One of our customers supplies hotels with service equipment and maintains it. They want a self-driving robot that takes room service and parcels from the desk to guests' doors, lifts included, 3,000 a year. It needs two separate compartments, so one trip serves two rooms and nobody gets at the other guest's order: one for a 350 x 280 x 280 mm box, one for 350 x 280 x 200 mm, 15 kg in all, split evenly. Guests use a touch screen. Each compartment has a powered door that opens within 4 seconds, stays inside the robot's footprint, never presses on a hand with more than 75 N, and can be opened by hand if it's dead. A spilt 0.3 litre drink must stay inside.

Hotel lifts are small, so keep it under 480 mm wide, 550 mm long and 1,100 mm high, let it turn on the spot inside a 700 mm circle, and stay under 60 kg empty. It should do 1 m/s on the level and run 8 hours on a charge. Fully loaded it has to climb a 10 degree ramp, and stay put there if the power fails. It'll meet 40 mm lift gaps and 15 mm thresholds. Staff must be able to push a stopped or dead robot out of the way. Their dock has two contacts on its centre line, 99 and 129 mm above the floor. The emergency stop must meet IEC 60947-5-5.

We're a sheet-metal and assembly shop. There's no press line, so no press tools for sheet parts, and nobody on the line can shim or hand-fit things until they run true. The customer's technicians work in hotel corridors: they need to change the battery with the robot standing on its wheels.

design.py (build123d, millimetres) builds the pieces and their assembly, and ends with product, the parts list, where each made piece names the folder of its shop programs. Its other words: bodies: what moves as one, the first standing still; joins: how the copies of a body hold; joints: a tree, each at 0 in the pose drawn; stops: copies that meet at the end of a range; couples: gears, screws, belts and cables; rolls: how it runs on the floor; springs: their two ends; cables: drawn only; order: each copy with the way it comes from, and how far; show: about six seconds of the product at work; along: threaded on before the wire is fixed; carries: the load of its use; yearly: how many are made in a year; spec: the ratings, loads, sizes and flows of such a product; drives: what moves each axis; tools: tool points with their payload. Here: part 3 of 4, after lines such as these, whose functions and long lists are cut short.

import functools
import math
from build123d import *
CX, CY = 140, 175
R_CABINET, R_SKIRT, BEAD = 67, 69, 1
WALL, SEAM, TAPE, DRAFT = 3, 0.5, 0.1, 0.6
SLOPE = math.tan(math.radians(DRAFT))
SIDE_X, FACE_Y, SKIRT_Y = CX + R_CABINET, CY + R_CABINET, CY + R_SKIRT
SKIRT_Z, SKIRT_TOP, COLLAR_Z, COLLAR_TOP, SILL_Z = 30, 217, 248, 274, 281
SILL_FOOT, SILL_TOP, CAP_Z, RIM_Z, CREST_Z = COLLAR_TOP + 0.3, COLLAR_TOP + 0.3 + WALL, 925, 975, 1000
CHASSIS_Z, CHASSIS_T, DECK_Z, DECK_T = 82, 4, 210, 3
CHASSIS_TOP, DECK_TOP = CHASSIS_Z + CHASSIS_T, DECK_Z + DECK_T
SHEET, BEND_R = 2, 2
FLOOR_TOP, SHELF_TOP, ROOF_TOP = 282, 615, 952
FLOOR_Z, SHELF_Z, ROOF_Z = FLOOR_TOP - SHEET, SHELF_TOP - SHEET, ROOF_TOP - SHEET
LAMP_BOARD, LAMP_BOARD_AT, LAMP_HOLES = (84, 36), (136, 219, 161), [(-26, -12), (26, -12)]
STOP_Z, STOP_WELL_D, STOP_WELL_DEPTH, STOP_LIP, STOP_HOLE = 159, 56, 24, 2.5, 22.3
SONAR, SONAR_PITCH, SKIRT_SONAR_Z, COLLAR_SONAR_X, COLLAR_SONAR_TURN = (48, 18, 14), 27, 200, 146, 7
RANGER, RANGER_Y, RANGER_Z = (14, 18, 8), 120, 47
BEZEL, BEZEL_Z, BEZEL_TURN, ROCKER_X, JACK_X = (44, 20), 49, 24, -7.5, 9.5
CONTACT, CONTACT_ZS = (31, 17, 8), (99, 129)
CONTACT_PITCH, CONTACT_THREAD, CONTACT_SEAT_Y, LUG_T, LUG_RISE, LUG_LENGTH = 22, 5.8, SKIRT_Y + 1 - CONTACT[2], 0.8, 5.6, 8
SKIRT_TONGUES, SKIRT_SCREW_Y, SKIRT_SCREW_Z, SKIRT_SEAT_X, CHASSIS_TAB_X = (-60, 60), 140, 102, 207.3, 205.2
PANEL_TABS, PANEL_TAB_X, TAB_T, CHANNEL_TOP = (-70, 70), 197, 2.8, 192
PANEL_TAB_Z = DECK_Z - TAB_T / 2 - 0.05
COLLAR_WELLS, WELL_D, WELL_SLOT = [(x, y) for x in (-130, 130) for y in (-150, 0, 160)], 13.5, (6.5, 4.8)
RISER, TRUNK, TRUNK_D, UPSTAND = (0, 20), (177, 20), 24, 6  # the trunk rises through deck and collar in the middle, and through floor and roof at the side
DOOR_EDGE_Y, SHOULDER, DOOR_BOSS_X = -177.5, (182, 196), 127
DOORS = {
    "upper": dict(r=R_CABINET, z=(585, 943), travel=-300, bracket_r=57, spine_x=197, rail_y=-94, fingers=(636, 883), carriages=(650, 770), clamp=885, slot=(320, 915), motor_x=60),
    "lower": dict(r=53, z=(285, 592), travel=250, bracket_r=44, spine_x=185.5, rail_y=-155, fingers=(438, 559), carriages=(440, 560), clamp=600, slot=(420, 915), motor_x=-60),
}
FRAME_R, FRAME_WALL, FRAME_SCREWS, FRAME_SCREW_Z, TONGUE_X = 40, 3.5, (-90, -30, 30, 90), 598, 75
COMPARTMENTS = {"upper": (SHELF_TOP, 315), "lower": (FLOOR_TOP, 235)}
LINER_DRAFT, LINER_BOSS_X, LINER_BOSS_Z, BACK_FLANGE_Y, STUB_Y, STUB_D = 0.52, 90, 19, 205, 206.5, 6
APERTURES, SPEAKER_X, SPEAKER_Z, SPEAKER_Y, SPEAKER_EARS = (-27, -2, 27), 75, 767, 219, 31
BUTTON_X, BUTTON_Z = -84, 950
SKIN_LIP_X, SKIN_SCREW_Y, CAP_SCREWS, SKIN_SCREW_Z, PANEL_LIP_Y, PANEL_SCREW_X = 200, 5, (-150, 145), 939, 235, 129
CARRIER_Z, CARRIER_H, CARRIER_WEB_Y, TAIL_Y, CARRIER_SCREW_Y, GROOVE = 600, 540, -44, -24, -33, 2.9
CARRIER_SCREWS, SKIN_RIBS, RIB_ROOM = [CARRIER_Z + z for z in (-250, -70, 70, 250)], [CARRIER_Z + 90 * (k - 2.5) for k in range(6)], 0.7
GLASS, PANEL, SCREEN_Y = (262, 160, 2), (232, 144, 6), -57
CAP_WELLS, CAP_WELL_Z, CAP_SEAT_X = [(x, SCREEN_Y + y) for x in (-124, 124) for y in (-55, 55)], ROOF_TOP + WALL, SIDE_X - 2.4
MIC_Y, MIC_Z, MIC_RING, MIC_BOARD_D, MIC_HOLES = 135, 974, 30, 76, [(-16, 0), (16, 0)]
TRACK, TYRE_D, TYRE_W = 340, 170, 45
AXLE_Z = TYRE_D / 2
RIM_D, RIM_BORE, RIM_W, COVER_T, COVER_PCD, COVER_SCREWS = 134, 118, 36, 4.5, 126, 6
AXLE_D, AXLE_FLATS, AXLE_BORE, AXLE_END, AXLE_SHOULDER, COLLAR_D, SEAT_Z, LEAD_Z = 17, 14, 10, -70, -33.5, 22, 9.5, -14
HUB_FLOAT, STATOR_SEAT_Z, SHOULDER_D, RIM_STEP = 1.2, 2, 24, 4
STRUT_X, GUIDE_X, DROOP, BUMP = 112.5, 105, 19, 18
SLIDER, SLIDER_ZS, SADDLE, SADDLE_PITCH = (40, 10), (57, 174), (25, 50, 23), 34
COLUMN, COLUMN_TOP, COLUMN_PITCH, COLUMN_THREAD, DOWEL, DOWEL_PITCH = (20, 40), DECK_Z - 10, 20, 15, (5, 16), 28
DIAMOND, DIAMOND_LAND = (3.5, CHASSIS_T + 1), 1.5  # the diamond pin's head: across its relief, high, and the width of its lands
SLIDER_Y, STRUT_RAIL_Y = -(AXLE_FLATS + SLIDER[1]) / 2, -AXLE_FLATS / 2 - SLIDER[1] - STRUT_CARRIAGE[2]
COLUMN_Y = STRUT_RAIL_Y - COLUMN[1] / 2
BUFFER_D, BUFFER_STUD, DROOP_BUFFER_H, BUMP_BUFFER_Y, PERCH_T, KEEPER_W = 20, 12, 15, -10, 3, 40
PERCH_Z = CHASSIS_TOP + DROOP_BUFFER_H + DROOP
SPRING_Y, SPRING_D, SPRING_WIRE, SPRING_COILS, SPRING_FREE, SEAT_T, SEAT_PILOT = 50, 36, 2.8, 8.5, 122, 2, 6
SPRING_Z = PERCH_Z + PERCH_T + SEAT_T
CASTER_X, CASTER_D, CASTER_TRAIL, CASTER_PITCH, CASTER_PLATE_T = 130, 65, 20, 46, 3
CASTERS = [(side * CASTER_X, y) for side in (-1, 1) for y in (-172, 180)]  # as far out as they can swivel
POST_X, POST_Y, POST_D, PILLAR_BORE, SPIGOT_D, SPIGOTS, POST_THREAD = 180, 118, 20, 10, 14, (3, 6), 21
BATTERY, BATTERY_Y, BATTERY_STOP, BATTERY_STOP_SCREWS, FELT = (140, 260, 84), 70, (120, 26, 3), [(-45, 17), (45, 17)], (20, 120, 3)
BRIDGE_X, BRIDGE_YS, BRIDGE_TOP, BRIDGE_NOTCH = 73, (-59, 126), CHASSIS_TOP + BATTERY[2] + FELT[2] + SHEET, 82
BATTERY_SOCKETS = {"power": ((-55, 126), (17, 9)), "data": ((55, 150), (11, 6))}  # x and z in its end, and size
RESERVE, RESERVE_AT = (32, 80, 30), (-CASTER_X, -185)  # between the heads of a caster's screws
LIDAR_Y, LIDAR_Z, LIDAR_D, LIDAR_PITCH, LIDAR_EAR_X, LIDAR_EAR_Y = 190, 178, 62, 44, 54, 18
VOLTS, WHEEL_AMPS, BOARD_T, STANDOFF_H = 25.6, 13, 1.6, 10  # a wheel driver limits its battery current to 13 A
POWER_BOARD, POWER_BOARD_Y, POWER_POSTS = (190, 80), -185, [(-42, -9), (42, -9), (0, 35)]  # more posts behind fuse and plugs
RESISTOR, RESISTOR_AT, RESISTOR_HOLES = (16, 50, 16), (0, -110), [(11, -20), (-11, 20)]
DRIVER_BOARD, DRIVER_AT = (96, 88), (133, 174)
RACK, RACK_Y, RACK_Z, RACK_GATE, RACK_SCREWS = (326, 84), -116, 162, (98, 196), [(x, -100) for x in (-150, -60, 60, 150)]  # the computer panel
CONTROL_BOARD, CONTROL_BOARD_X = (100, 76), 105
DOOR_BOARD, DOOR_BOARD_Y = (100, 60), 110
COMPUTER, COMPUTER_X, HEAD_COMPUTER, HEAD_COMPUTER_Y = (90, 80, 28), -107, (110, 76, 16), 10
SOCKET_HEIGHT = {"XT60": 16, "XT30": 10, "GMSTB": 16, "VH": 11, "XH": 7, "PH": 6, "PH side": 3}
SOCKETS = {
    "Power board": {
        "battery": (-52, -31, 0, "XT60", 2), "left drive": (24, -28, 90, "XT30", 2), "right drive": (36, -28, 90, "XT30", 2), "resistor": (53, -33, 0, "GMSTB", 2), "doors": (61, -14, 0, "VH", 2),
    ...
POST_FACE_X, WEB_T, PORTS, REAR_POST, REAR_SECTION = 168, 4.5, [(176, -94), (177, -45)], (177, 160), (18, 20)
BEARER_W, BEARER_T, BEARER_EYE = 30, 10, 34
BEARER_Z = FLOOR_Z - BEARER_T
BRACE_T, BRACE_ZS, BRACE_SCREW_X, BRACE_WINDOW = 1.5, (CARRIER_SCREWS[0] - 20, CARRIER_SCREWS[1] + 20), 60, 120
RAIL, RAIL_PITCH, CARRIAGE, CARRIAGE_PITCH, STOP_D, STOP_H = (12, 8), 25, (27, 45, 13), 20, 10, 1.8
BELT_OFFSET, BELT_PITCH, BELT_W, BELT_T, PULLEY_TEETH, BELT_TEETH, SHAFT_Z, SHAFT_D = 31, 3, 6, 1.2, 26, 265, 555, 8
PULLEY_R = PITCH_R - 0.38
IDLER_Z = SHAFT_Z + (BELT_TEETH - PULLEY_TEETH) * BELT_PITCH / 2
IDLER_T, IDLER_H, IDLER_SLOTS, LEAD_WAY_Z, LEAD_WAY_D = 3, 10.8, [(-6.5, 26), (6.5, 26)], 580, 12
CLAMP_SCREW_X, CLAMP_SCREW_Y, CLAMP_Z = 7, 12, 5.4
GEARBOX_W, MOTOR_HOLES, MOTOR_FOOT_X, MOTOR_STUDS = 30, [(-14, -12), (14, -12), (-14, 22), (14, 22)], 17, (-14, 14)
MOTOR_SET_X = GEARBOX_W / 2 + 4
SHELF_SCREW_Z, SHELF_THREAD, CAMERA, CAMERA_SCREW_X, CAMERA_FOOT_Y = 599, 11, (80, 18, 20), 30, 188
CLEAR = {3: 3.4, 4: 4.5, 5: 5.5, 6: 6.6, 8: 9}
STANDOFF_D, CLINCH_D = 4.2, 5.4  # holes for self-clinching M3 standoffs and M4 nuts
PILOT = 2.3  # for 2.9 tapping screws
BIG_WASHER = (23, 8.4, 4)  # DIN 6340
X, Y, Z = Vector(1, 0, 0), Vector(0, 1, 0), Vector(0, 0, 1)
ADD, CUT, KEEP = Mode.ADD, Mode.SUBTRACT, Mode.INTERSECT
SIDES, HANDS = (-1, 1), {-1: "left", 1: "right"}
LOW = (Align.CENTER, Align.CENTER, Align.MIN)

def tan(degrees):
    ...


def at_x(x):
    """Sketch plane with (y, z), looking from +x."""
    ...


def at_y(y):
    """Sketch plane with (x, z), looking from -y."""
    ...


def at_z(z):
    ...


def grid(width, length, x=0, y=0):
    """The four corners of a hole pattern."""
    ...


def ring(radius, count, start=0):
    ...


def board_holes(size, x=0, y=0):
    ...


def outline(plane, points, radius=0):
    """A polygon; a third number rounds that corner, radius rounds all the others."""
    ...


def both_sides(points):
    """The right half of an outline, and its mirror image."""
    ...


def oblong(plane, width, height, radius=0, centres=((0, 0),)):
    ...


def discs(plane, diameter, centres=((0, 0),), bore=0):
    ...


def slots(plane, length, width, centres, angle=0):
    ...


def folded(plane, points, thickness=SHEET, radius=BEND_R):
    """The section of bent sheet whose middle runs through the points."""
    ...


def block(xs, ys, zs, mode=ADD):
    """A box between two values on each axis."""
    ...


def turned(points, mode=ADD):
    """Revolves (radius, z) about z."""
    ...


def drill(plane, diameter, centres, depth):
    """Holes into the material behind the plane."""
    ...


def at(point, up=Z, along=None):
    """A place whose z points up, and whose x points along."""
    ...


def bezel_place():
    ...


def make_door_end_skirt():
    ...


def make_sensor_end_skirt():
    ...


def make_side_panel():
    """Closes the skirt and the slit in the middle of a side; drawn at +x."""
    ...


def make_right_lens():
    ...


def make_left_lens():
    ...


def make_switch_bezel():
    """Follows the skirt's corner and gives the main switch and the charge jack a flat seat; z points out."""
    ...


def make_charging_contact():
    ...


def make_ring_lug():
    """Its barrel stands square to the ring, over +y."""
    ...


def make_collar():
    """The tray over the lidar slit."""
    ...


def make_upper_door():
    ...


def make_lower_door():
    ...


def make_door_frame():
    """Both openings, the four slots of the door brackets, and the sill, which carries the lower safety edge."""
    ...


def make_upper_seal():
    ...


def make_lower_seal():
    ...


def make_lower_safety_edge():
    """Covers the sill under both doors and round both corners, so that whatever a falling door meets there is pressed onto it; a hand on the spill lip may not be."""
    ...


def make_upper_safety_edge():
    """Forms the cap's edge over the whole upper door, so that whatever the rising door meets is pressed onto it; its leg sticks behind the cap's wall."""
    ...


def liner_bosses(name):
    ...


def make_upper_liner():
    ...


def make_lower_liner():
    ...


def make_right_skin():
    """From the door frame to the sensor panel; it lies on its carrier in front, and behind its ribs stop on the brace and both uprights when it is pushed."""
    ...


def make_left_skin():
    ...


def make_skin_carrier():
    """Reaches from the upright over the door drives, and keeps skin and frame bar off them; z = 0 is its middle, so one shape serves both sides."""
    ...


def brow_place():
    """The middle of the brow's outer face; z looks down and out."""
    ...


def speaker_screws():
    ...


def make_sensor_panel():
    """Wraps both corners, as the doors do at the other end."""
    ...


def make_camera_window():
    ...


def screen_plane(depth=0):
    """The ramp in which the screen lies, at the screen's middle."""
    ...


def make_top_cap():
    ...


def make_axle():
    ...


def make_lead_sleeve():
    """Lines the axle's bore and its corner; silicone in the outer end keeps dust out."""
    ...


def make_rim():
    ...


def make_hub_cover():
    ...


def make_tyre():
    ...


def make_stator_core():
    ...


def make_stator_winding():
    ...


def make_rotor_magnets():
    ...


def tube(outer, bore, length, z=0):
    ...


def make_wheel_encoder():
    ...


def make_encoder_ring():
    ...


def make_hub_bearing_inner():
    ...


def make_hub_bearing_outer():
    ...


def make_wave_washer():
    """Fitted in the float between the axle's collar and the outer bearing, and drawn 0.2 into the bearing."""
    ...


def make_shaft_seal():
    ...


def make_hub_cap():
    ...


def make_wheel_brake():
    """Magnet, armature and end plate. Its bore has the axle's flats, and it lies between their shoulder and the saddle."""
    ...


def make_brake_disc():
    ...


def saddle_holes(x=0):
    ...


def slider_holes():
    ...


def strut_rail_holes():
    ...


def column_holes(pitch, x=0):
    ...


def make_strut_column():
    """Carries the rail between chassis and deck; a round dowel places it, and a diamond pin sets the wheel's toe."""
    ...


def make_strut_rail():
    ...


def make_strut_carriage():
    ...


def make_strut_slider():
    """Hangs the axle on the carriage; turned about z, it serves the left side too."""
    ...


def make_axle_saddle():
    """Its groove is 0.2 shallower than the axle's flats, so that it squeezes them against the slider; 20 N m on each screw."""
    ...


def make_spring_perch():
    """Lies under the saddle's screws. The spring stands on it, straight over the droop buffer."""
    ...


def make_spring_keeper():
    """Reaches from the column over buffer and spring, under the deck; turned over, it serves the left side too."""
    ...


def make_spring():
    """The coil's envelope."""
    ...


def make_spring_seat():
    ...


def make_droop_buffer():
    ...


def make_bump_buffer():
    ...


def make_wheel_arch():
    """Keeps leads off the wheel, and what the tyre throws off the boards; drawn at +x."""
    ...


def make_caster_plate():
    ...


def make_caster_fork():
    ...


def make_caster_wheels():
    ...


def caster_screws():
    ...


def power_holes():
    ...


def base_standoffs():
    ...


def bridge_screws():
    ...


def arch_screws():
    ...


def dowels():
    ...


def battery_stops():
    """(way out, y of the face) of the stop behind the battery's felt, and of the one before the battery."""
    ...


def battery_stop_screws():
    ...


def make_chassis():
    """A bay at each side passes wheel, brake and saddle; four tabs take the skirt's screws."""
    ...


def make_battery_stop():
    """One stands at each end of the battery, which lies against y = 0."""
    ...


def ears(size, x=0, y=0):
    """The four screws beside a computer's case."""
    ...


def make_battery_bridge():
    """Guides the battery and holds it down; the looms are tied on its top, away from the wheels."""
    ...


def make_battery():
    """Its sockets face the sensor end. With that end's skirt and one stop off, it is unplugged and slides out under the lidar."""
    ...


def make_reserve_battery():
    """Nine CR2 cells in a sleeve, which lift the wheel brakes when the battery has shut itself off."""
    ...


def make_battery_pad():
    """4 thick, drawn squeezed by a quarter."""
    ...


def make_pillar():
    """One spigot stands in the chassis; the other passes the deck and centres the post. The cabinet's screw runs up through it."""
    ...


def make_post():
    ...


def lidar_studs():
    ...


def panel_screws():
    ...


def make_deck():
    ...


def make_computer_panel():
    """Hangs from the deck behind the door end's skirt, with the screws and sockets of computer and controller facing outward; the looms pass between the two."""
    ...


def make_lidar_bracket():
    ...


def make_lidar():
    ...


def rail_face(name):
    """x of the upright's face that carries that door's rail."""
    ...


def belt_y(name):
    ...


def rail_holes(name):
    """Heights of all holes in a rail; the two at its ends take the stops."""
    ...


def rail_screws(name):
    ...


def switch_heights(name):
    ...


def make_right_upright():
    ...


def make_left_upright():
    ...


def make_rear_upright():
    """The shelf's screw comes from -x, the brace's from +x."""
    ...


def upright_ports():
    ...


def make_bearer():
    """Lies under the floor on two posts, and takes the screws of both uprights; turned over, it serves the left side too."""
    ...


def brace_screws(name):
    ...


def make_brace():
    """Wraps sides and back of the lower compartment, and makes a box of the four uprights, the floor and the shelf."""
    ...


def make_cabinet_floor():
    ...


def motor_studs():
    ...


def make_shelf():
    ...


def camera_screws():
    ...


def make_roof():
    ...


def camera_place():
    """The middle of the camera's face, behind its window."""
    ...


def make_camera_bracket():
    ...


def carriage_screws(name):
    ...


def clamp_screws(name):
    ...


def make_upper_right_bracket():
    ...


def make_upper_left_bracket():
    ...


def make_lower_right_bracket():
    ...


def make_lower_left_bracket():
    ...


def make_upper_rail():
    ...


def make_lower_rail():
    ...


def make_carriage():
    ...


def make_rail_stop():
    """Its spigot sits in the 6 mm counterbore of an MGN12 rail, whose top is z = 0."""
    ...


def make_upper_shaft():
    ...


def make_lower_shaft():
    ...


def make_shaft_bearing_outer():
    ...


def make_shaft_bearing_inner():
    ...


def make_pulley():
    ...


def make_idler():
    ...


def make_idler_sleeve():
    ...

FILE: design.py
def make_idler_plate():
    """Carries the idler on a clinch stud, and slides up its slots to tension the belt; x points up."""
    with BuildPart() as plate:
        extrude(oblong(Plane.XY, 43, 26, 3, [(12.5, 0)]), IDLER_T)
        extrude(slots(at_z(IDLER_T), 8.5, CLEAR[4], [(v, u) for u, v in IDLER_SLOTS]), -IDLER_T, mode=CUT)
        drill(at_z(IDLER_T), 5, [(0, 0)], IDLER_T)
    return plate.part


def make_belt():
    """Drawn without its teeth."""
    span = IDLER_Z - SHAFT_Z
    with BuildPart() as belt:
        for r, mode in ((PULLEY_R + BELT_T, ADD), (PULLEY_R, CUT)):
            extrude(slots(at_z(5.5), span + 2 * r, 2 * r, [(span / 2, 0)]), BELT_W, mode=mode)
    return belt.part


def make_belt_clamp():
    """A plain jaw and one with seven HTD 3M grooves; x along the belt, y from the rail's middle toward it."""
    teeth, root, jaw = BELT_OFFSET - PULLEY_R, CLAMP_Z + BELT_W + 0.2, 2.8
    screws = [(way * CLAMP_SCREW_X, CLAMP_SCREW_Y) for way in SIDES]
    with BuildPart() as clamp:
        block((-12, 12), (CLAMP_SCREW_Y - 4.5, teeth + jaw + 0.5), (root, CARRIAGE[2]))
        extrude(oblong(at_z(root), 23, jaw, centres=[(0, teeth + jaw / 2), (0, teeth - BELT_T - jaw / 2)]), CLAMP_Z - root, taper=DRAFT)
        extrude(discs(at_z(root), 7, screws), CLAMP_Z - root, taper=DRAFT)
        extrude(discs(at_z(root), 1.9, [(k * BELT_PITCH, teeth + 0.3) for k in range(-3, 4)]), CLAMP_Z - root, taper=-DRAFT, mode=CUT)
        drill(at_z(CARRIAGE[2]), PILOT, screws, CARRIAGE[2] - CLAMP_Z)
    return clamp.part


def make_limit_switch():
    with BuildPart() as switch:
        block((-11.5, 11.5), (-4, 4), (0, 4))
        block((-11.5, 3), (-4, 4), (4, 10.5))
        drill(at_z(4), 3.2, [(7, 0)], 4)
    return switch.part


def make_door_motor():
    """Worm gear motor about its hollow output; the can points along +y."""
    half = GEARBOX_W / 2
    with BuildPart() as motor:
        extrude(oblong(at_x(0), 42, 56, 6, [(0, 9)]), half, both=True)
        extrude(discs(at_y(21), 29, [(0, 22)]), -58)
        extrude(discs(at_y(79), 27, [(0, 22)]), -12)
        drill(at_x(half), 14.1, [(0, 0)], GEARBOX_W)
        drill(at_x(half), 4, MOTOR_HOLES, 8)
    return motor.part


def make_door_motor_output():
    half = GEARBOX_W / 2
    with BuildPart() as output:
        extrude(discs(at_x(-half - 0.1), 14), GEARBOX_W)
        extrude(discs(at_x(-half - 0.1), 17), -8)
        drill(at_x(half), SHAFT_D + 0.04, [(0, 0)], GEARBOX_W + 9)
        drill(at_z(9), 3, [(-MOTOR_SET_X, 0)], 9)
    return output.part


def make_motor_bracket():
    x, top = (GEARBOX_W + SHEET) / 2, SHELF_Z - SHAFT_Z
    foot = GEARBOX_W / 2 + MOTOR_FOOT_X
    with BuildPart() as bracket:
        extrude(folded(at_y(0), [(x, -20), (x, top - SHEET / 2), (foot + 9, top - SHEET / 2)]), 22, both=True)
        drill(at_x(x + SHEET / 2), 16, [(0, 0)], SHEET)
        drill(at_x(x + SHEET / 2), CLEAR[4], MOTOR_HOLES, SHEET)
        drill(at_z(top), CLEAR[4] + 0.3, [(foot, y) for y in MOTOR_STUDS], SHEET)
    return bracket.part


# ================================================================ Boards, bare, with their parts on +z
def board(size, holes):
    with BuildPart() as part:
        extrude(oblong(Plane.XY, *size, 2), BOARD_T)
        drill(at_z(BOARD_T), 3.2, holes, BOARD_T)
    return part.part


def make_power_board():
    return board(POWER_BOARD, power_holes())


def make_wheel_driver():
    return board(DRIVER_BOARD, board_holes(DRIVER_BOARD))


def make_control_board():
    return board(CONTROL_BOARD, board_holes(CONTROL_BOARD))


def make_door_board():
    return board(DOOR_BOARD, board_holes(DOOR_BOARD))


def make_lamp_board():
    return board(LAMP_BOARD, LAMP_HOLES)


MIC_PORTS = ring(MIC_RING, 6, 30)


def make_microphone_board():
    with BuildPart() as part:
        extrude(discs(Plane.XY, MIC_BOARD_D), BOARD_T)
        drill(at_z(BOARD_T), 3.2, MIC_HOLES, BOARD_T)
        drill(at_z(BOARD_T), 0.5, MIC_PORTS, BOARD_T)
    return part.part


# ================================================================ Bought electrics, with their faces toward +z
def computer(size):
    """A finned case with a mounting ear at each side."""
    width, length, height = size
    with BuildPart() as case:
        extrude(oblong(Plane.XY, width + 20, length, 3), 3)
        extrude(oblong(Plane.XY, width, length, 3), height)
        extrude(oblong(at_z(height), 4, length, centres=[(k * 7, 0) for k in range(-5, 6)]), -height / 4, mode=CUT)
        drill(at_z(3), CLEAR[4], ears(size), 3)
    return case.part


def make_navigation_computer():
    return computer(COMPUTER)


def make_screen_computer():
    return computer(HEAD_COMPUTER)


def make_brake_resistor():
    """Wire wound in a ribbed aluminium case, with a tag at each end."""
    width, length, height = RESISTOR
    with BuildPart() as resistor:
        extrude(oblong(Plane.XY, width, length), height)
        extrude(oblong(at_z(height), 1.5, length, centres=[(k * 3.5, 0) for k in (-1, 0, 1)]), -2, mode=CUT)
        extrude(oblong(Plane.XY, 8, 10, 1, RESISTOR_HOLES), 2)
        drill(at_z(2), 3.3, RESISTOR_HOLES, 2)
        extrude(discs(at_y(0), 2.5, [(0, height / 2)]), length / 2 + 5, both=True)
    return resistor.part


def make_touch_screen():
    with BuildPart() as screen:
        extrude(oblong(Plane.XY, *GLASS[:2], 4), -GLASS[2])
        extrude(oblong(at_z(-GLASS[2]), *PANEL[:2]), -PANEL[2])
    return screen.part


def make_depth_camera():
    with BuildPart() as camera:
        extrude(oblong(Plane.XY, *CAMERA[:2], 3), -CAMERA[2])
        drill(Plane.XY, 9, [(x, 0) for x in APERTURES], 1.5)
        drill(at_y(-CAMERA[1] / 2), 3, [(side * CAMERA_SCREW_X, -10) for side in SIDES], 6)
    return camera.part


def make_speaker():
    with BuildPart() as speaker:
        extrude(slots(Plane.XY, 2 * SPEAKER_EARS + 9, 10, [(0, 0)], 90), -2)
        turned([(0, 0), (25, 0), (25, -3), (15, -11), (15, -19), (0, -19)])
        turned([(0, -4), (8, -6), (22, 0), (0, 0)], CUT)
        drill(Plane.XY, 3.2, [(0, way * SPEAKER_EARS) for way in SIDES], 2)
    return speaker.part


def make_sonar():
    with BuildPart() as sonar:
        extrude(oblong(Plane.XY, *SONAR[:2], 6), -SONAR[2])
        drill(Plane.XY, 13, [(side * SONAR_PITCH / 2, 0) for side in SIDES], 2.5)
    return sonar.part


def make_range_sensor():
    with BuildPart() as sensor:
        extrude(oblong(Plane.XY, *RANGER[:2], 2), -RANGER[2])
        extrude(oblong(Plane.XY, 6, 9, 1), -1, mode=CUT)
    return sensor.part


def make_stop_button():
    """22 mm latching mushroom, IEC 60947-5-5; the panel's face is z = 0."""
    with BuildPart() as button:
        turned([(0, -14), (11, -14), (11, 0), (14, 0), (14, 5), (9, 6), (9, 10), (15, 10), (15, 18, 3), (0, 20)])
    return button.part


def make_stop_contacts():
    with BuildPart() as contacts:
        extrude(discs(at_z(-WALL), 30), -12)
        extrude(oblong(at_z(-WALL - 12), 30, 30, 2), -24)
        drill(at_z(-WALL), 22, [(0, 0)], 12)
    return contacts.part


def make_main_switch():
    with BuildPart() as switch:
        extrude(oblong(Plane.XY, 15, 10.5, 1), 1.5)
        extrude(outline(at_y(3.5), [(-5, 1.5), (5, 1.5), (5, 3.6), (0, 2.4), (-5, 2.2)]), 7)
        block((-6.75, 6.75), (-4.25, 4.25), (-10, 0))
        block((-3, 3), (-2, 2), (-15, -10))
        for side in SIDES:
            extrude(outline(at_y(2), [(side * 6.7, -1.7), (side * 7.2, -1.7), (side * 6.7, -6)]), 4)
    return switch.part


def make_charge_jack():
    with BuildPart() as jack:
        turned([(0, -13), (3.25, -13), (3.25, -8), (4, -8), (4, 0), (5, 0), (5, 2), (2.8, 2), (2.8, -7), (1, -7), (1, 0), (0, 0)])
    return jack.part


def make_head_button():
    with BuildPart() as button:
        turned([(0, -18), (6, -18), (6, 0), (7.5, 0), (7, 1.2), (5.4, 1.2), (5.4, 0.3), (4.8, 0.3), (4.8, 1.2), (0, 1.2)])
    return button.part


def make_antenna():
    with BuildPart() as antenna:
        Box(15, 60, 0.6, align=LOW)
    return antenna.part


# ================================================================ Fasteners
def make_button_screw(size, length):
    """ISO 7380."""
    r, high = {3: (2.85, 1.65), 4: (3.8, 2.2), 5: (4.75, 2.75), 6: (5.25, 3.3)}[size]
    with BuildPart() as screw:
        turned([(0, -length), (size / 2, -length), (size / 2, 0), (r, 0), (r, 0.15 * high), (0.8 * r, 0.65 * high), (0.42 * r, high), (0, high)])
        with BuildSketch(at_z(high)):
            RegularPolygon(0.33 * size, 6, major_radius=False)
        extrude(amount=-0.6 * high, mode=CUT)
    return screw.part


def make_cap_screw(size, length):
    """ISO 4762."""
    r = {3: 2.75, 5: 4.25, 8: 6.5}[size]
    with BuildPart() as screw:
        turned([(0, -length), (size / 2, -length), (size / 2, 0), (r, 0), (r, size), (0, size)])
        with BuildSketch(at_z(size)):
            RegularPolygon(0.4 * size, 6, major_radius=False)
        extrude(amount=-0.55 * size, mode=CUT)
    return screw.part


def make_tapping_screw(size, length):
    with BuildPart() as screw:
        turned([(0, -length), (0.1 * size, -length), (size / 2, 0.8 * size - length), (size / 2, 0), (0.95 * size, 0), (0.95 * size, 0.45 * size), (0.6 * size, 0.83 * size), (0, 0.83 * size)])
    return screw.part


def make_pin(size, length):
    """A dowel or a stud, from z = 0 up."""
    with BuildPart() as pin:
        Cylinder(size / 2, length, align=LOW)
    return pin.part


def make_diamond_pin():
    """Its head bears on two lands in x only, so the pitch of the two dowels may stray in y."""
    size, length = DOWEL
    across, high = DIAMOND
    with BuildPart() as pin:
        extrude(outline(Plane.XY, both_sides([(0.1, across / 2), (size / 2, DIAMOND_LAND / 2), (size / 2, -DIAMOND_LAND / 2), (0.1, -across / 2)])), high)
        extrude(discs(Plane.XY, size - 0.01), high, mode=KEEP)  # g6
        extrude(discs(at_z(high), size), length - high)
    return pin.part


def make_set_screw(size, length):
    with BuildPart() as screw:
        turned([(0, 0), (size / 2, 0), (size / 2, 0.4 - length), (size / 2 - 0.4, -length), (0, -length)])
    return screw.part


def make_nut(size, flats, height, collar=0):
    """A hexagon nut; the collar holds a nylon insert."""
    with BuildPart() as nut:
        with BuildSketch():
            RegularPolygon(flats / 2, 6, major_radius=False)
        extrude(amount=height)
        if collar:
            extrude(discs(at_z(height), 0.9 * flats), collar)
        drill(at_z(height + collar), size, [(0, 0)], height + collar)
    return nut.part


def make_large_washer():
    return tube(*BIG_WASHER)


def make_spring_washer():
    """DIN 137 M3, pressed flat."""
    return tube(7, 3.2, 0.5)


def make_standoff(length):
    return tube(STANDOFF_D, 3, length)


def make_clinch_nut():
    with BuildPart() as nut:
        turned([(2, -0.9), (CLINCH_D / 2, -0.9), (CLINCH_D / 2, 0), (3.95, 0), (3.95, 2), (2, 2)])
    return nut.part


def make_bushing(diameter):
    """Lines a cable's hole in a wall whose face is z = 0."""
    r = diameter / 2
    with BuildPart() as bushing:
        turned([(r - 0.8, -WEB_T), (r, -WEB_T), (r, 0), (r + 1, 0), (r + 1, 0.6), (r - 0.8, 0.6)])
    return bushing.part


def make_insert(size, length):
    return tube(size + 1, size, length, -length)


# ================================================================ Places
FLIP, HALF_TURN = Rot(180, 0, 0), Rot(0, 0, 180)
ENDS = (Pos(), HALF_TURN)
WHEELS = [at((side * TRACK / 2, 0, AXLE_Z), side * X, Z) for side in SIDES]
COVERS = [wheel * turn for wheel in WHEELS for turn in (Pos(), FLIP)]
STRUTS, GUIDES = [[Pos(side * x, 0, 0) for side in SIDES] for x in (STRUT_X, GUIDE_X)]
DRIVES = [(name, side) for name in DOORS for side in SIDES]

LAMPS = [end * at((side * LAMP_BOARD_AT[0], BOARD_T - LAMP_BOARD_AT[1], LAMP_BOARD_AT[2]), -Y) for end in ENDS for side in SIDES]
BASE_BOARD_Z, DOOR_BOARD_Z = CHASSIS_TOP + STANDOFF_H, SHELF_TOP - STANDOFF_H
POWER_PLACE, CONTROL_PLACE = Pos(0, POWER_BOARD_Y, BASE_BOARD_Z), at((CONTROL_BOARD_X, RACK_Y + SHEET - STANDOFF_H, RACK_Z), -Y)
COMPUTER_PLACE, HEAD_COMPUTER_PLACE, RESISTOR_PLACE = at((COMPUTER_X, RACK_Y, RACK_Z), -Y), Pos(0, HEAD_COMPUTER_Y, ROOF_TOP), at((*RESISTOR_AT, CHASSIS_TOP), along=-Y)
SEATS = [strut * place for strut in STRUTS for place in (at((0, SPRING_Y, PERCH_Z + PERCH_T)), at((0, SPRING_Y, COLUMN_TOP), -Z))]
FELTS = [at((0, battery_stops()[0][1], CHASSIS_TOP + 16), Y, Z), *[Pos(side * (BRIDGE_X - 19), sum(BRIDGE_YS) / 2, CHASSIS_TOP + BATTERY[2]) for side in SIDES]]
LUGS = [at((0, CONTACT_SEAT_Y, z), -Y) for z in CONTACT_ZS]
DRIVER_PLACES = [Pos(side * DRIVER_AT[0], DRIVER_AT[1], BASE_BOARD_Z) * HALF_TURN for side in SIDES]
DOOR_BOARD_PLACE, MIC_PLACE = at((0, DOOR_BOARD_Y, DOOR_BOARD_Z), -Z), at((0, MIC_Y, MIC_Z), -Z)
MOTORS = [Pos(size["motor_x"], belt_y(name), SHAFT_Z) for name, size in DOORS.items()]
COLLAR_SONARS = [Pos(side * COLLAR_SONAR_X, FACE_Y - 2 * abs(side) - 0.5, COLLAR_Z + WALL + SONAR[1] / 2 + TAPE) * Rot(0, 0, -side * COLLAR_SONAR_TURN) * at((0, 0, 0), Y) for side in (-1, 0, 1)]
RANGERS = [at((side * (CX + R_SKIRT - 0.3), y, RANGER_Z), side * X) for side in SIDES for y in (-RANGER_Y, 0, RANGER_Y)]
STOP_PLACE, BUTTON_PLACE = at((0, STOP_WELL_DEPTH - SKIRT_Y, STOP_Z), -Y), at((BUTTON_X, FACE_Y - (BUTTON_Z - CAP_Z) * SLOPE, BUTTON_Z), Vector(0, 1, SLOPE))
ANTENNAS = [(-188, -70), (188, -70), (-188, 70)]


def on_upright(name, side, y, z, out=0, along=Z):
    """On the face that carries that door's rail; z points outward."""
    return at((side * (rail_face(name) + out), y, z), side * X, along)


def flat(points, z, up=Z):
    return [at((x, y, z), up) for x, y in points]


def on(place, points, z, up=Z):
    return [place * point for point in flat(points, z, up)]


def door_bosses(name):
    return [(side * DOOR_BOSS_X, -CY - DOORS[name]["bracket_r"], z) for side in SIDES for z in DOORS[name]["fingers"]]


def each(places, piece):
    return [piece.moved(place) for place in places]


CLINCH_NUTS = {
    "panel": on(COMPUTER_PLACE, ears(COMPUTER), -SHEET, -Z),
    "deck": flat(RACK_SCREWS + panel_screws(), DECK_TOP),
    "shelf front": [at((x, FRAME_WALL + SHEET - CY - FRAME_R, FRAME_SCREW_Z), Y) for x in FRAME_SCREWS],
    **{f"{name} back": [at((x, BACK_FLANGE_Y, z), -Y) for x, z in brace_screws(name)] for name in COMPARTMENTS},
    "roof top": flat(ears(HEAD_COMPUTER, 0, HEAD_COMPUTER_Y) + camera_screws(), ROOF_Z, -Z),
    **{f"roof {hand}": [at((side * (SKIN_LIP_X - SHEET), y, SKIN_SCREW_Z), -side * X) for y in (SKIN_SCREW_Y, *CAP_SCREWS)] for side, hand in HANDS.items()},
    "roof back": [at((side * PANEL_SCREW_X, PANEL_LIP_Y - SHEET, SKIN_SCREW_Z), -Y) for side in SIDES],
    **{f"{name} {HANDS[side]} idler": [on_upright(name, side, belt_y(name) + u, IDLER_Z + v, -WEB_T) * FLIP for u, v in IDLER_SLOTS] for name, side in DRIVES},
}


if __name__ == "__main__":
    assembly = Compound(children=[
        Pos() * make_chassis(),  # Chassis-1
        *each([Pos(x, y) for x, y in CASTERS], make_caster_plate()),  # Caster plate
        *each([Pos(x, y) for x, y in CASTERS], make_caster_fork()),  # Caster fork
        *each([at((x, y - CASTER_TRAIL, CASTER_D / 2), X) for x, y in CASTERS], make_caster_wheels()),  # Caster wheels
        *each(flat(caster_screws(), CHASSIS_TOP), make_button_screw(6, 16)),  # Caster screw
        *each(flat(caster_screws(), CHASSIS_Z - CASTER_PLATE_T, -Z), make_nut(6, 10, 5.2, 1.8)),  # Caster nut
        *each(GUIDES, make_strut_column()),  # Strut column
        *each(flat(dowels()[::2], CHASSIS_Z), make_pin(*DOWEL)),  # Column dowel
        *each(flat(dowels()[1::2], CHASSIS_Z), make_diamond_pin()),  # Diamond pin
        *each([guide * at((0, COLUMN_Y, CHASSIS_Z), -Z) for guide in GUIDES], make_cap_screw(8, 16)),  # Column screw
        *each(GUIDES, make_strut_rail()),  # Strut rail
        *each(GUIDES, make_strut_carriage()),  # Strut carriage
        *each([guide * at((x, STRUT_RAIL_Y - COLUMN[1], z), -Y) for guide in GUIDES for x, z in strut_rail_holes()], make_cap_screw(5, 45)),  # Strut rail screw
        *each([at((side * GUIDE_X, SLIDER_Y, 0), Z, side * X) for side in SIDES], make_strut_slider()),  # Strut slider
        *each([guide * at((x, -AXLE_FLATS / 2, z), Y) for guide in GUIDES for x, z in slider_holes()], make_button_screw(4, 14)),  # Slider screw
        *each(STRUTS, make_axle_saddle()),  # Axle saddle
        *each(STRUTS, make_spring_perch()),  # Spring perch
        *each([strut * at((x, SADDLE[2] + PERCH_T, z), Y) for strut in STRUTS for x, z in saddle_holes()], make_cap_screw(8, 45)),  # Saddle screw
        *each([at((side * STRUT_X, 0, (COLUMN_TOP + DECK_Z) / 2), side * Z, side * X) for side in SIDES], make_spring_keeper()),  # Spring keeper
        *each([place for guide in GUIDES for place in on(guide, column_holes(COLUMN_PITCH), DECK_TOP)], make_button_screw(6, 25)),  # Keeper screw
        *each([strut * Pos(0, SPRING_Y, CHASSIS_TOP) for strut in STRUTS], make_droop_buffer()),  # Droop buffer
        *each([guide * at((0, BUMP_BUFFER_Y, COLUMN_TOP), -Z) for guide in GUIDES], make_bump_buffer()),  # Bump buffer
        *each([strut * Pos(0, SPRING_Y, SPRING_Z) for strut in STRUTS], make_spring()),  # Suspension spring
        *each(SEATS, make_spring_seat()),  # Spring seat
        *each([strut * Pos(0, SPRING_Y, PERCH_Z) for strut in STRUTS], make_pin(5, 10)),  # Perch stud
        *each([strut * Pos(0, SPRING_Y, DECK_TOP) for strut in STRUTS], make_button_screw(5, 20)),  # Seat screw
        *each(WHEELS, make_wheel_brake()),  # Wheel brake
        *each(WHEELS, make_brake_disc()),  # Brake disc
        *each(ENDS[::-1], make_wheel_arch()),  # Wheel arch
        *each(flat(arch_screws(), CHASSIS_TOP + TAB_T + 0.06), make_button_screw(4, 8)),  # Arch screw
        *each(WHEELS, make_axle()),  # Axle
        *each(WHEELS, make_lead_sleeve()),  # Lead sleeve
        *each(WHEELS, make_stator_core()),  # Stator core
        *each(WHEELS, make_stator_winding()),  # Stator winding
        *each(WHEELS, make_wheel_encoder()),  # Wheel encoder
        *each(WHEELS, make_encoder_ring()),  # Encoder ring
        *each(WHEELS, make_rotor_magnets()),  # Rotor magnets
        *each(WHEELS, make_rim()),  # Rim
        *each(WHEELS, make_tyre()),  # Tyre
        *each(COVERS, make_hub_cover()),  # Hub cover
        *each([cover * Pos(0, 0, SEAT_Z) for cover in COVERS], make_hub_bearing_inner()),  # Hub bearing inner ring
        *each([cover * Pos(0, 0, SEAT_Z) for cover in COVERS], make_hub_bearing_outer()),  # Hub bearing outer ring
        *each([wheel * Pos(0, 0, SEAT_Z - HUB_FLOAT) for wheel in WHEELS], make_wave_washer()),  # Wave washer
        *each(COVERS[1::2], make_shaft_seal()),  # Shaft seal
        *each(WHEELS, make_hub_cap()),  # Hub cap
        *each([cover * place for cover in COVERS for place in flat(ring(COVER_PCD / 2, COVER_SCREWS), RIM_W / 2 + COVER_T)], make_button_screw(3, 12)),  # Cover screw
        Pos(0, BATTERY_Y, CHASSIS_TOP) * make_battery(),  # Battery-1
        Pos(*RESERVE_AT, CHASSIS_TOP) * make_reserve_battery(),  # Reserve battery-1
        *each(FELTS, make_battery_pad()),  # Battery pad
        *each([at((0, y, CHASSIS_TOP), Z, way * X) for way, y in battery_stops()], make_battery_stop()),  # Battery stop
        *each(flat(battery_stop_screws(), CHASSIS_TOP + BATTERY_STOP[2]), make_button_screw(5, 8)),  # Battery stop screw
        Pos() * make_battery_bridge(),  # Battery bridge-1
        *each(flat(bridge_screws(), CHASSIS_TOP + SHEET), make_button_screw(4, 8)),  # Bridge screw
        *each(flat(base_standoffs(), CHASSIS_Z), make_standoff(CHASSIS_T + STANDOFF_H)),  # Base standoff
        *each(on(CONTROL_PLACE, board_holes(CONTROL_BOARD), -STANDOFF_H) + flat(board_holes(DOOR_BOARD, 0, DOOR_BOARD_Y), SHELF_TOP, -Z), make_standoff(STANDOFF_H)),  # Standoff
        POWER_PLACE * make_power_board(),  # Power board-1
        *each(DRIVER_PLACES, make_wheel_driver()),  # Wheel driver
        CONTROL_PLACE * make_control_board(),  # Control board-1
        DOOR_BOARD_PLACE * make_door_board(),  # Door board-1
        *each(flat(base_standoffs(), BASE_BOARD_Z + BOARD_T) + on(CONTROL_PLACE, board_holes(CONTROL_BOARD), BOARD_T) + flat(board_holes(DOOR_BOARD, 0, DOOR_BOARD_Y), DOOR_BOARD_Z - BOARD_T, -Z), make_button_screw(3, 6)),  # Board screw
        RESISTOR_PLACE * make_brake_resistor(),  # Brake resistor-1
        *each(on(RESISTOR_PLACE, RESISTOR_HOLES, 2), make_button_screw(3, 6)),  # Resistor screw
        Pos() * make_computer_panel(),  # Computer panel-1
        COMPUTER_PLACE * make_navigation_computer(),  # Navigation computer-1
        HEAD_COMPUTER_PLACE * make_screen_computer(),  # Screen computer-1
        *each(on(COMPUTER_PLACE, ears(COMPUTER), 3) + on(HEAD_COMPUTER_PLACE, ears(HEAD_COMPUTER), 3), make_button_screw(4, 8)),  # Computer screw
        *each(flat(grid(2 * POST_X, 2 * POST_Y), CHASSIS_TOP), make_pillar()),  # Pillar
        *each(flat(grid(2 * POST_X, 2 * POST_Y), CHASSIS_Z, -Z), make_large_washer()),  # Large washer
        *each(flat(grid(2 * POST_X, 2 * POST_Y), CHASSIS_Z - BIG_WASHER[2], -Z), make_cap_screw(8, 150)),  # Pillar screw
        Pos() * make_deck(),  # Deck-1
        Pos(0, LIDAR_Y) * make_lidar_bracket(),  # Lidar bracket-1
        Pos(0, LIDAR_Y, LIDAR_Z) * make_lidar(),  # Lidar-1
        *each(flat(grid(LIDAR_PITCH, LIDAR_PITCH, 0, LIDAR_Y), LIDAR_Z - SHEET, -Z), make_button_screw(3, 6)),  # Lidar screw
        *each(flat(lidar_studs(), DECK_TOP, -Z), make_pin(4, 12)),  # Lidar stud
        *each(flat(lidar_studs(), DECK_Z - SHEET, -Z), make_nut(4, 7, 3.2, 1.8)),  # Lidar nut
        *each(flat(RACK_SCREWS, DECK_Z - SHEET, -Z) + flat(panel_screws(), PANEL_TAB_Z - TAB_T / 2, -Z), make_button_screw(4, 8)),  # Deck screw
        *each(flat(grid(2 * POST_X, 2 * POST_Y), DECK_TOP), make_post()),  # Post
        *each([at((0, 0, BEARER_Z + BEARER_T / 2), side * Z, side * X) for side in SIDES], make_bearer()),  # Bearer
        *each(flat(grid(2 * POST_X, 2 * POST_Y), FLOOR_TOP), make_cap_screw(8, 30)),  # Post screw
        Pos() * make_door_end_skirt(),  # Door end skirt-1
        HALF_TURN * make_sensor_end_skirt(),  # Sensor end skirt-1
        *each([at((side * SKIRT_SEAT_X, end * SKIRT_SCREW_Y, SKIRT_SCREW_Z), side * X) for side in SIDES for end in SIDES], make_button_screw(4, 8)),  # Skirt screw
        *each(ENDS[::-1], make_side_panel()),  # Side panel
        *each(ENDS, make_left_lens()),  # Left lens
        *each(ENDS, make_right_lens()),  # Right lens
        *each(LAMPS, make_lamp_board()),  # Lamp board
        *each([lamp * place for lamp in LAMPS for place in flat(LAMP_HOLES, 0, -Z)], make_tapping_screw(2.9, 9.5)),  # Lamp screw
        STOP_PLACE * make_stop_button(),  # Stop button-1
        STOP_PLACE * make_stop_contacts(),  # Stop contacts-1
        bezel_place() * make_switch_bezel(),  # Switch bezel-1
        bezel_place() * Pos(ROCKER_X, 0, -2) * make_main_switch(),  # Main switch-1
        bezel_place() * Pos(JACK_X, 0, -2) * make_charge_jack(),  # Charge jack-1
        bezel_place() * at((JACK_X, 0, -3.6), -Z) * make_nut(8, 10, 2),  # Jack nut-1
        *each([at((0, CONTACT_SEAT_Y, z), Y) for z in CONTACT_ZS], make_charging_contact()),  # Charging contact
        *each([at((side * CONTACT_PITCH / 2, CONTACT_SEAT_Y - WALL, z), -Y) for z in CONTACT_ZS for side in SIDES], make_button_screw(3, 8)),  # Contact screw
        *each(LUGS, make_ring_lug()),  # Ring lug
        *each([lug * Pos(0, 0, LUG_T) for lug in LUGS], make_spring_washer()),  # Lug washer
        *each([lug * Pos(0, 0, LUG_T + 0.5) for lug in LUGS], make_button_screw(3, 6)),  # Lug screw
        *each([at((0, -SKIRT_Y, SKIRT_SONAR_Z), -Y), *COLLAR_SONARS], make_sonar()),  # Sonar
        *each(RANGERS, make_range_sensor()),  # Range sensor
        Pos() * make_collar(),  # Collar-1
        *each(flat(COLLAR_WELLS, FLOOR_TOP, -Z), make_pin(4, 12)),  # Collar stud
        *each(flat(COLLAR_WELLS, FLOOR_Z - WALL, -Z), make_nut(4, 7, 3.2, 1.8)),  # Collar nut
        Pos() * make_cabinet_floor(),  # Cabinet floor-1
        Pos() * make_left_upright(),  # Left upright-1
        Pos() * make_right_upright(),  # Right upright-1
        *each([Pos(side * REAR_POST[0], REAR_POST[1]) * Rot(0, 0, 90 - 90 * side) for side in SIDES], make_rear_upright()),  # Rear upright
        *each(flat(upright_ports(), BEARER_Z, -Z), make_cap_screw(5, 25)),  # Upright screw
        *each(flat(upright_ports(), ROOF_TOP), make_button_screw(5, 16)),  # Roof screw
        Pos() * make_shelf(),  # Shelf-1
        *each([at((side * (POST_FACE_X - SHEET), y, SHELF_SCREW_Z), -side * X) for side in SIDES for y in (PORTS[0][1], REAR_POST[1])], make_button_screw(4, 8)),  # Shelf screw
        Pos() * make_roof(),  # Roof-1
        *each(sum(CLINCH_NUTS.values(), []), make_clinch_nut()),  # Clinch nut
        *each([on_upright("upper", side, DOORS["upper"]["rail_y"], rail_holes("upper")[0]) for side in SIDES], make_upper_rail()),  # Upper rail
        *each([on_upright("lower", side, DOORS["lower"]["rail_y"], rail_holes("lower")[0]) for side in SIDES], make_lower_rail()),  # Lower rail
        *each([on_upright("upper", side, DOORS["upper"]["rail_y"], z) for side in SIDES for z in DOORS["upper"]["carriages"]], make_carriage()),  # Upper carriage
        *each([on_upright("lower", side, DOORS["lower"]["rail_y"], z) for side in SIDES for z in DOORS["lower"]["carriages"]], make_carriage()),  # Lower carriage
        *each([on_upright(name, side, DOORS[name]["rail_y"], z, RAIL[1] - 4.5) for name, side in DRIVES for z in rail_screws(name)[1:-1]], make_cap_screw(3, 8)),  # Rail screw
        *each([on_upright(name, side, DOORS[name]["rail_y"], rail_holes(name)[k], RAIL[1]) for name, side in DRIVES for k in (0, -1)], make_rail_stop()),  # Rail stop
        *each([on_upright(name, side, DOORS[name]["rail_y"], rail_holes(name)[k], RAIL[1] + STOP_H) for name, side in DRIVES for k in (0, -1)], make_button_screw(3, 14)),  # Stop screw
        *each(MOTORS, make_motor_bracket()),  # Motor bracket
        *each(MOTORS, make_door_motor()),  # Door motor
        *each(MOTORS, make_door_motor_output()),  # Door motor output
        *each([motor * at((GEARBOX_W / 2 + SHEET, y, z), X) for motor in MOTORS for y, z in MOTOR_HOLES], make_button_screw(4, 8)),  # Motor screw
        *each(flat(motor_studs(), SHELF_TOP, -Z), make_pin(4, 10)),  # Motor stud
        *each(flat(motor_studs(), SHELF_Z - SHEET, -Z), make_nut(4, 7, 3.2, 1.8)),  # Motor nut
        Pos(0, belt_y("upper"), SHAFT_Z) * make_upper_shaft(),  # Upper shaft-1
        Pos(0, belt_y("lower"), SHAFT_Z) * make_lower_shaft(),  # Lower shaft-1
        *each([on_upright(name, side, belt_y(name), SHAFT_Z) for name, side in DRIVES], make_shaft_bearing_outer()),  # Shaft bearing outer ring
        *each([on_upright(name, side, belt_y(name), SHAFT_Z) for name, side in DRIVES], make_shaft_bearing_inner()),  # Shaft bearing inner ring
        *each([on_upright(name, side, belt_y(name), SHAFT_Z) for name, side in DRIVES], make_pulley()),  # Pulley
        *each([on_upright(name, side, belt_y(name), SHAFT_Z + SHAFT_D / 2 + 3.5, 15.5) * Rot(0, 90, 0) for name, side in DRIVES] + [motor * Pos(-MOTOR_SET_X, 0, SHAFT_D / 2 + 3.5) for motor in MOTORS], make_set_screw(3, 4)),  # Set screw
        *each([on_upright(name, side, belt_y(name), IDLER_Z) for name, side in DRIVES], make_idler_plate()),  # Idler plate
        *each([on_upright(name, side, belt_y(name) + u, IDLER_Z + v, IDLER_T) for name, side in DRIVES for u, v in IDLER_SLOTS], make_button_screw(4, 10)),  # Idler plate screw
        *each([on_upright(name, side, belt_y(name), IDLER_Z) for name, side in DRIVES], make_idler()),  # Idler
        *each([on_upright(name, side, belt_y(name), IDLER_Z) for name, side in DRIVES], make_idler_sleeve()),  # Idler sleeve
        *each([on_upright(name, side, belt_y(name), IDLER_Z) for name, side in DRIVES], make_pin(5, 18)),  # Idler stud
        *each([on_upright(name, side, belt_y(name), IDLER_Z, IDLER_H) for name, side in DRIVES], make_nut(5, 8, 4.7, 1.5)),  # Idler nut
        *each([on_upright(name, side, belt_y(name), SHAFT_Z) for name, side in DRIVES], make_belt()),  # Belt
        *each([on_upright(name, side, DOORS[name]["rail_y"], DOORS[name]["clamp"], along=-side * Z) for name, side in DRIVES], make_belt_clamp()),  # Belt clamp
        *each([on_upright(name, 1, belt_y(name), z) for name in DOORS for z in switch_heights(name)], make_limit_switch()),  # Limit switch
        *each([on_upright(name, 1, belt_y(name), z + 7, 4) for name in DOORS for z in switch_heights(name)], make_button_screw(3, 8)),  # Switch screw
        on_upright("lower", 1, belt_y("lower") + 4, LEAD_WAY_Z) * make_bushing(LEAD_WAY_D),  # Lead bushing-1
        *each([Pos(*RISER, DECK_TOP), Pos(*TRUNK, FLOOR_TOP), Pos(*TRUNK, ROOF_TOP)], make_bushing(TRUNK_D)),  # Trunk bushing
        Pos() * make_upper_left_bracket(),  # Upper left bracket-1
        Pos() * make_upper_right_bracket(),  # Upper right bracket-1
        Pos() * make_lower_left_bracket(),  # Lower left bracket-1
        Pos() * make_lower_right_bracket(),  # Lower right bracket-1
        *each([on_upright(name, side, y, z, CARRIAGE[2] + SHEET) for name, side in DRIVES for y, z in carriage_screws(name)], make_button_screw(3, 5)),  # Carriage screw
        *each([on_upright(name, side, y, z, CARRIAGE[2] + SHEET) for name, side in DRIVES for y, z in clamp_screws(name)], make_button_screw(3, 8)),  # Clamp screw
        Pos() * make_upper_door(),  # Upper door-1
        Pos() * make_lower_door(),  # Lower door-1
        *each([at((x, y - SHEET, z), Y) for name in DOORS for x, y, z in door_bosses(name)], make_insert(3, 4)),  # Door insert
        *each([at(boss, Y) for name in DOORS for boss in door_bosses(name)], make_button_screw(3, 6)),  # Door screw
        Pos() * make_door_frame(),  # Door frame-1
        *each([at((x, -CY - FRAME_R, FRAME_SCREW_Z), -Y) for x in FRAME_SCREWS], make_button_screw(4, 8)),  # Frame screw
        Pos() * make_upper_seal(),  # Upper seal-1
        Pos() * make_lower_seal(),  # Lower seal-1
        Pos() * make_upper_safety_edge(),  # Upper safety edge-1
        Pos() * make_lower_safety_edge(),  # Lower safety edge-1
        Pos() * make_upper_liner(),  # Upper liner-1
        Pos() * make_lower_liner(),  # Lower liner-1
        *each([at((x, BACK_FLANGE_Y + SHEET, z), Y) for name in COMPARTMENTS for x, z in liner_bosses(name)], make_tapping_screw(3.5, 9.5)),  # Liner screw
        *each([at((0, 0, CARRIER_Z), side * Z, side * X) for side in SIDES], make_skin_carrier()),  # Skin carrier
        *each([on_upright("upper", side, CARRIER_SCREW_Y, z, SHEET) for side in SIDES for z in CARRIER_SCREWS[2:]], make_button_screw(4, 8)),  # Carrier screw
        Pos() * make_brace(),  # Brace-1
        *each([on_upright("upper", side, y, z, SHEET + BRACE_T) for side in SIDES for y in (CARRIER_SCREW_Y, REAR_POST[1]) for z in CARRIER_SCREWS[:2]], make_button_screw(4, 10)),  # Brace side screw
        *each([at((x, BACK_FLANGE_Y + SHEET + BRACE_T, z), Y) for name in COMPARTMENTS for x, z in brace_screws(name)], make_button_screw(4, 8)),  # Brace back screw
        Pos() * make_left_skin(),  # Left skin-1
        Pos() * make_right_skin(),  # Right skin-1
        Pos() * make_sensor_panel(),  # Sensor panel-1
        *each([at((side * (SKIN_LIP_X + WALL - 1.6), SKIN_SCREW_Y, SKIN_SCREW_Z), side * X) for side in SIDES] + [at((side * PANEL_SCREW_X, PANEL_LIP_Y + WALL - 1.6, SKIN_SCREW_Z), Y) for side in SIDES], make_button_screw(4, 6)),  # Skin screw
        *each([at((side * SPEAKER_X, SPEAKER_Y, SPEAKER_Z), Y) for side in SIDES], make_speaker()),  # Speaker
        *each([at((x, SPEAKER_Y - 2, z), -Y) for x, z in speaker_screws()], make_tapping_screw(2.9, 9.5)),  # Speaker screw
        brow_place() * Pos(0, 0, -4.3) * make_camera_window(),  # Camera window-1
        camera_place() * make_depth_camera(),  # Depth camera-1
        Pos() * make_camera_bracket(),  # Camera bracket-1
        *each([camera_place() * at((side * CAMERA_SCREW_X, -CAMERA[1] / 2 - SHEET, -10), -Y) for side in SIDES], make_button_screw(3, 6)),  # Camera screw
        *each(flat(camera_screws(), ROOF_TOP + SHEET), make_button_screw(4, 6)),  # Camera bracket screw
        Pos() * make_top_cap(),  # Top cap-1
        *each([at((side * CAP_SEAT_X, y, SKIN_SCREW_Z), side * X) for side in SIDES for y in CAP_SCREWS], make_button_screw(4, 10)),  # Cap screw
        Location(screen_plane()) * make_touch_screen(),  # Touch screen-1
        MIC_PLACE * make_microphone_board(),  # Microphone board-1
        *each([MIC_PLACE * place for place in flat(MIC_HOLES, BOARD_T)], make_tapping_screw(2.9, 9.5)),  # Microphone screw
        *each(flat(ANTENNAS, RIM_Z - WALL, -Z), make_antenna()),  # Antenna
        BUTTON_PLACE * make_head_button(),  # Head button-1
        BUTTON_PLACE * at((0, 0, -WALL), -Z) * make_nut(12, 14, 2.5),  # Button nut-1
    ])


# ================================================================ Cables
# Rails: battery 25.6 V, 20 Ah, fuse 30 A. Through the drive relay, closed after a precharge: wheels 2 x 13 A and doors 1.1 A.
#   Above 32.5 V a chopper on that rail feeds the brake resistor.
#   Through a soft-start MOSFET that the main switch works, fuse 3 A: 12 V 1.9 A (navigation computer, camera, lidar, lamps), 12 V 1.3 A (screen computer, screen, speakers),
#   5 V 0.3 A (controller, sonars, range sensors), and 25.6 V 0.25 A for the logic of wheel drivers and door board, as the fourth core of their CAN cables.
#   Straight from the battery, fuse 2 A: both wheel brakes, 1.4 A to lift and 0.25 A to hold.
#   When the battery has shut itself off, and only while the head button is held, the reserve battery lifts them one after the other, with 0.83 A at most.
#   Charging at 29.2 V, fuse 7 A: 5 A from the dock's contacts through a diode and the charge relay, or 3 A from the jack through a diode.
# Stop button: one contact opens the drive relay's coil; the other takes RUN, the fifth core of the CAN cables, from the brakes and the wheel drivers' gates.
# Each hub motor: its wheel driver, by a phase cable and an encoder cable (5 V) through the axle.
# Each wheel brake: the power board's brake output. After a stop the drivers brake into the resistor, and in 0.5 s the springs close the brakes, as they do with no power.
#   To push a stopped or dead robot, staff hold the head button, whose second contact lifts both brakes, with the main switch on or off.
# Each door motor with its encoder: a DRV8870 on the door board, by one six-core cable; its shunt limits the door to 52 N, and its worm is its brake.
#   Opening or closing, a door runs its last 50 at 40 mm/s, and reverses at either safety edge, or when its encoder shows a stall short of its end. Safety edges and limit switches (inductive, 2.5 from the brackets' tails): inputs of the door board.
# Main switch: power board. Lamps: four MOSFET outputs of the controller. Battery gauge, sonars and range sensors: the controller's RS485, one branch and plug to each cover.
# Wheel drivers, door board and navigation computer: CAN to the controller. Lidar and screen computer: Ethernet; depth camera: USB, all to the navigation computer.
# Screen, microphones, speakers, head button and antennas: screen computer. Nothing needs a fan.
# All that runs from end to end lies tied on the battery's bridge, 95 from the tyres. Leads to the skirts and the cap have slack to draw them off and reach the plugs.
# Ties and plugs are not drawn
CABLES = []

HEAD_Z, BELOW_SHELF_Z, BUS_X, PLUG_Y, BEND = 962, SHAFT_Z + 22, CX + R_SKIRT - 6.3, RACK_Y - 27, 3.6
GATE_Y, LOOM_Y, LOOM_Z = RACK_Y + 10, BRIDGE_YS[0] - 8, BRIDGE_TOP + 4
POWER, SIGNAL, DATA, PHASES = "#b02018 rubber", "black rubber", "#2a5fb0 rubber", "#e07818 rubber"


def cable(d, finish, *corners, moving=None):
    """Runs from corner to corner, with bends of BEND diameters. moving: a body, and how many of the last corners it carries."""
    points = [Vector(corner) for corner in corners]
    ways = [(b - a).normalized() for a, b in zip(points, points[1:])]
    bodies = [moving[0] if moving and k >= len(points) - moving[1] else "frame" for k in range(len(points))]
    through = [(bodies[0], points[0], ways[0])]
    for body, corner, before, after in zip(bodies[1:], points[1:], ways, ways[1:]):
        reach = BEND * d * tan(before.get_angle(after) / 2)
        through += [(body, corner - before * reach, before), (body, corner + after * reach, after)]
    through.append((bodies[-1], points[-1], ways[-1]))
    CABLES.append({"d": d, "finish": finish, "through": [[body, [round(v, 2) for v in point], [round(v, 3) for v in way]] for body, point, way in through]})


def local(place, *points):
    return [(place * Pos(point)).position for point in points]


def plug(place, board, name, z, aside=0):
    """From a socket's mouth straight out to the height z."""
    x, y, _, family, _ = SOCKETS[board][name]
    (mouth,) = local(place, (x + aside, y, BOARD_T + SOCKET_HEIGHT[family]))
    return [mouth, (mouth.X, mouth.Y, z)]


def control(name, depth=0):
    """From a socket of the upright controller straight out, that much beyond the nearest bend."""
    x, y, _, family, _ = SOCKETS["Control board"][name]
    (mouth,) = local(CONTROL_PLACE, (x, y, BOARD_T + SOCKET_HEIGHT[family]))
    return [mouth, (mouth.X, PLUG_Y - depth, mouth.Z)]


def lane(x, z, *ys):
    return [(x, y, z) for y in ys]


def loom(source, x, gate, end, z=LOOM_Z):
    """Across to x, through the computer panel's gate at that height, and along the bridge to y = end."""
    return [*source, *lane(x, gate, source[-1][1], GATE_Y), *lane(x, z, LOOM_Y, end)]


def computer_port(z, depth=20):
    """In the side of the navigation computer that faces the gate."""
    return [(COMPUTER_X + COMPUTER[0] / 2, RACK_Y - depth, z)]


def battery_socket(name, y):
    (x, z), _ = BATTERY_SOCKETS[name]
    return lane(x, z, y, BATTERY_Y + BATTERY[1] / 2 - 8)


def riser(source, u, v, gate, level):
    """Over the looms at that level, and up through the deck's middle into the collar; u and v are its place in the bundle."""
    x, y = RISER[0] + u, RISER[1] + v
    return [*loom(source, x, gate, y, level), (x, y, BEARER_Z - 6 - 0.6 * u)]


def trunk(way, z):
    """On from the riser, across inside the collar, and up through the floor to the height z."""
    x, y, across = way[-1]
    return [*way, *[(x + TRUNK[0] - RISER[0], y, height) for height in (across, z)]]


def to_range_sensor(side, end, beyond=0):
    """Down between chassis and skirt, outboard of the skirt's screw, to the sensor in that corner."""
    y, z = end * (SKIRT_SCREW_Y + 14 + beyond), RANGER_Z + 3 - beyond
    return [(side * BUS_X, y, 118), (side * BUS_X, y, z), (side * BUS_X, end * (RANGER_Y + RANGER[0] / 2), z)]


def along_skirt(side, end):
    """From a range sensor up the inside of the skirt's corner."""
    return [*to_range_sensor(side, end)[::-1], (side * 196, end * 190, SKIRT_SONAR_Z), (side * 150, end * 234, SKIRT_SONAR_Z)]


def to_lamp(n):
    return local(LAMPS[n - 1], (0, -34, -14), (0, -34, BOARD_T + 3), (0, -16.4, BOARD_T + 3))


power = functools.partial(plug, POWER_PLACE, "Power board")
doors = functools.partial(plug, DOOR_BOARD_PLACE, "Door board")
HEAD_X, HEAD_Y = HEAD_COMPUTER[0] / 2, HEAD_COMPUTER_Y + HEAD_COMPUTER[1] / 2
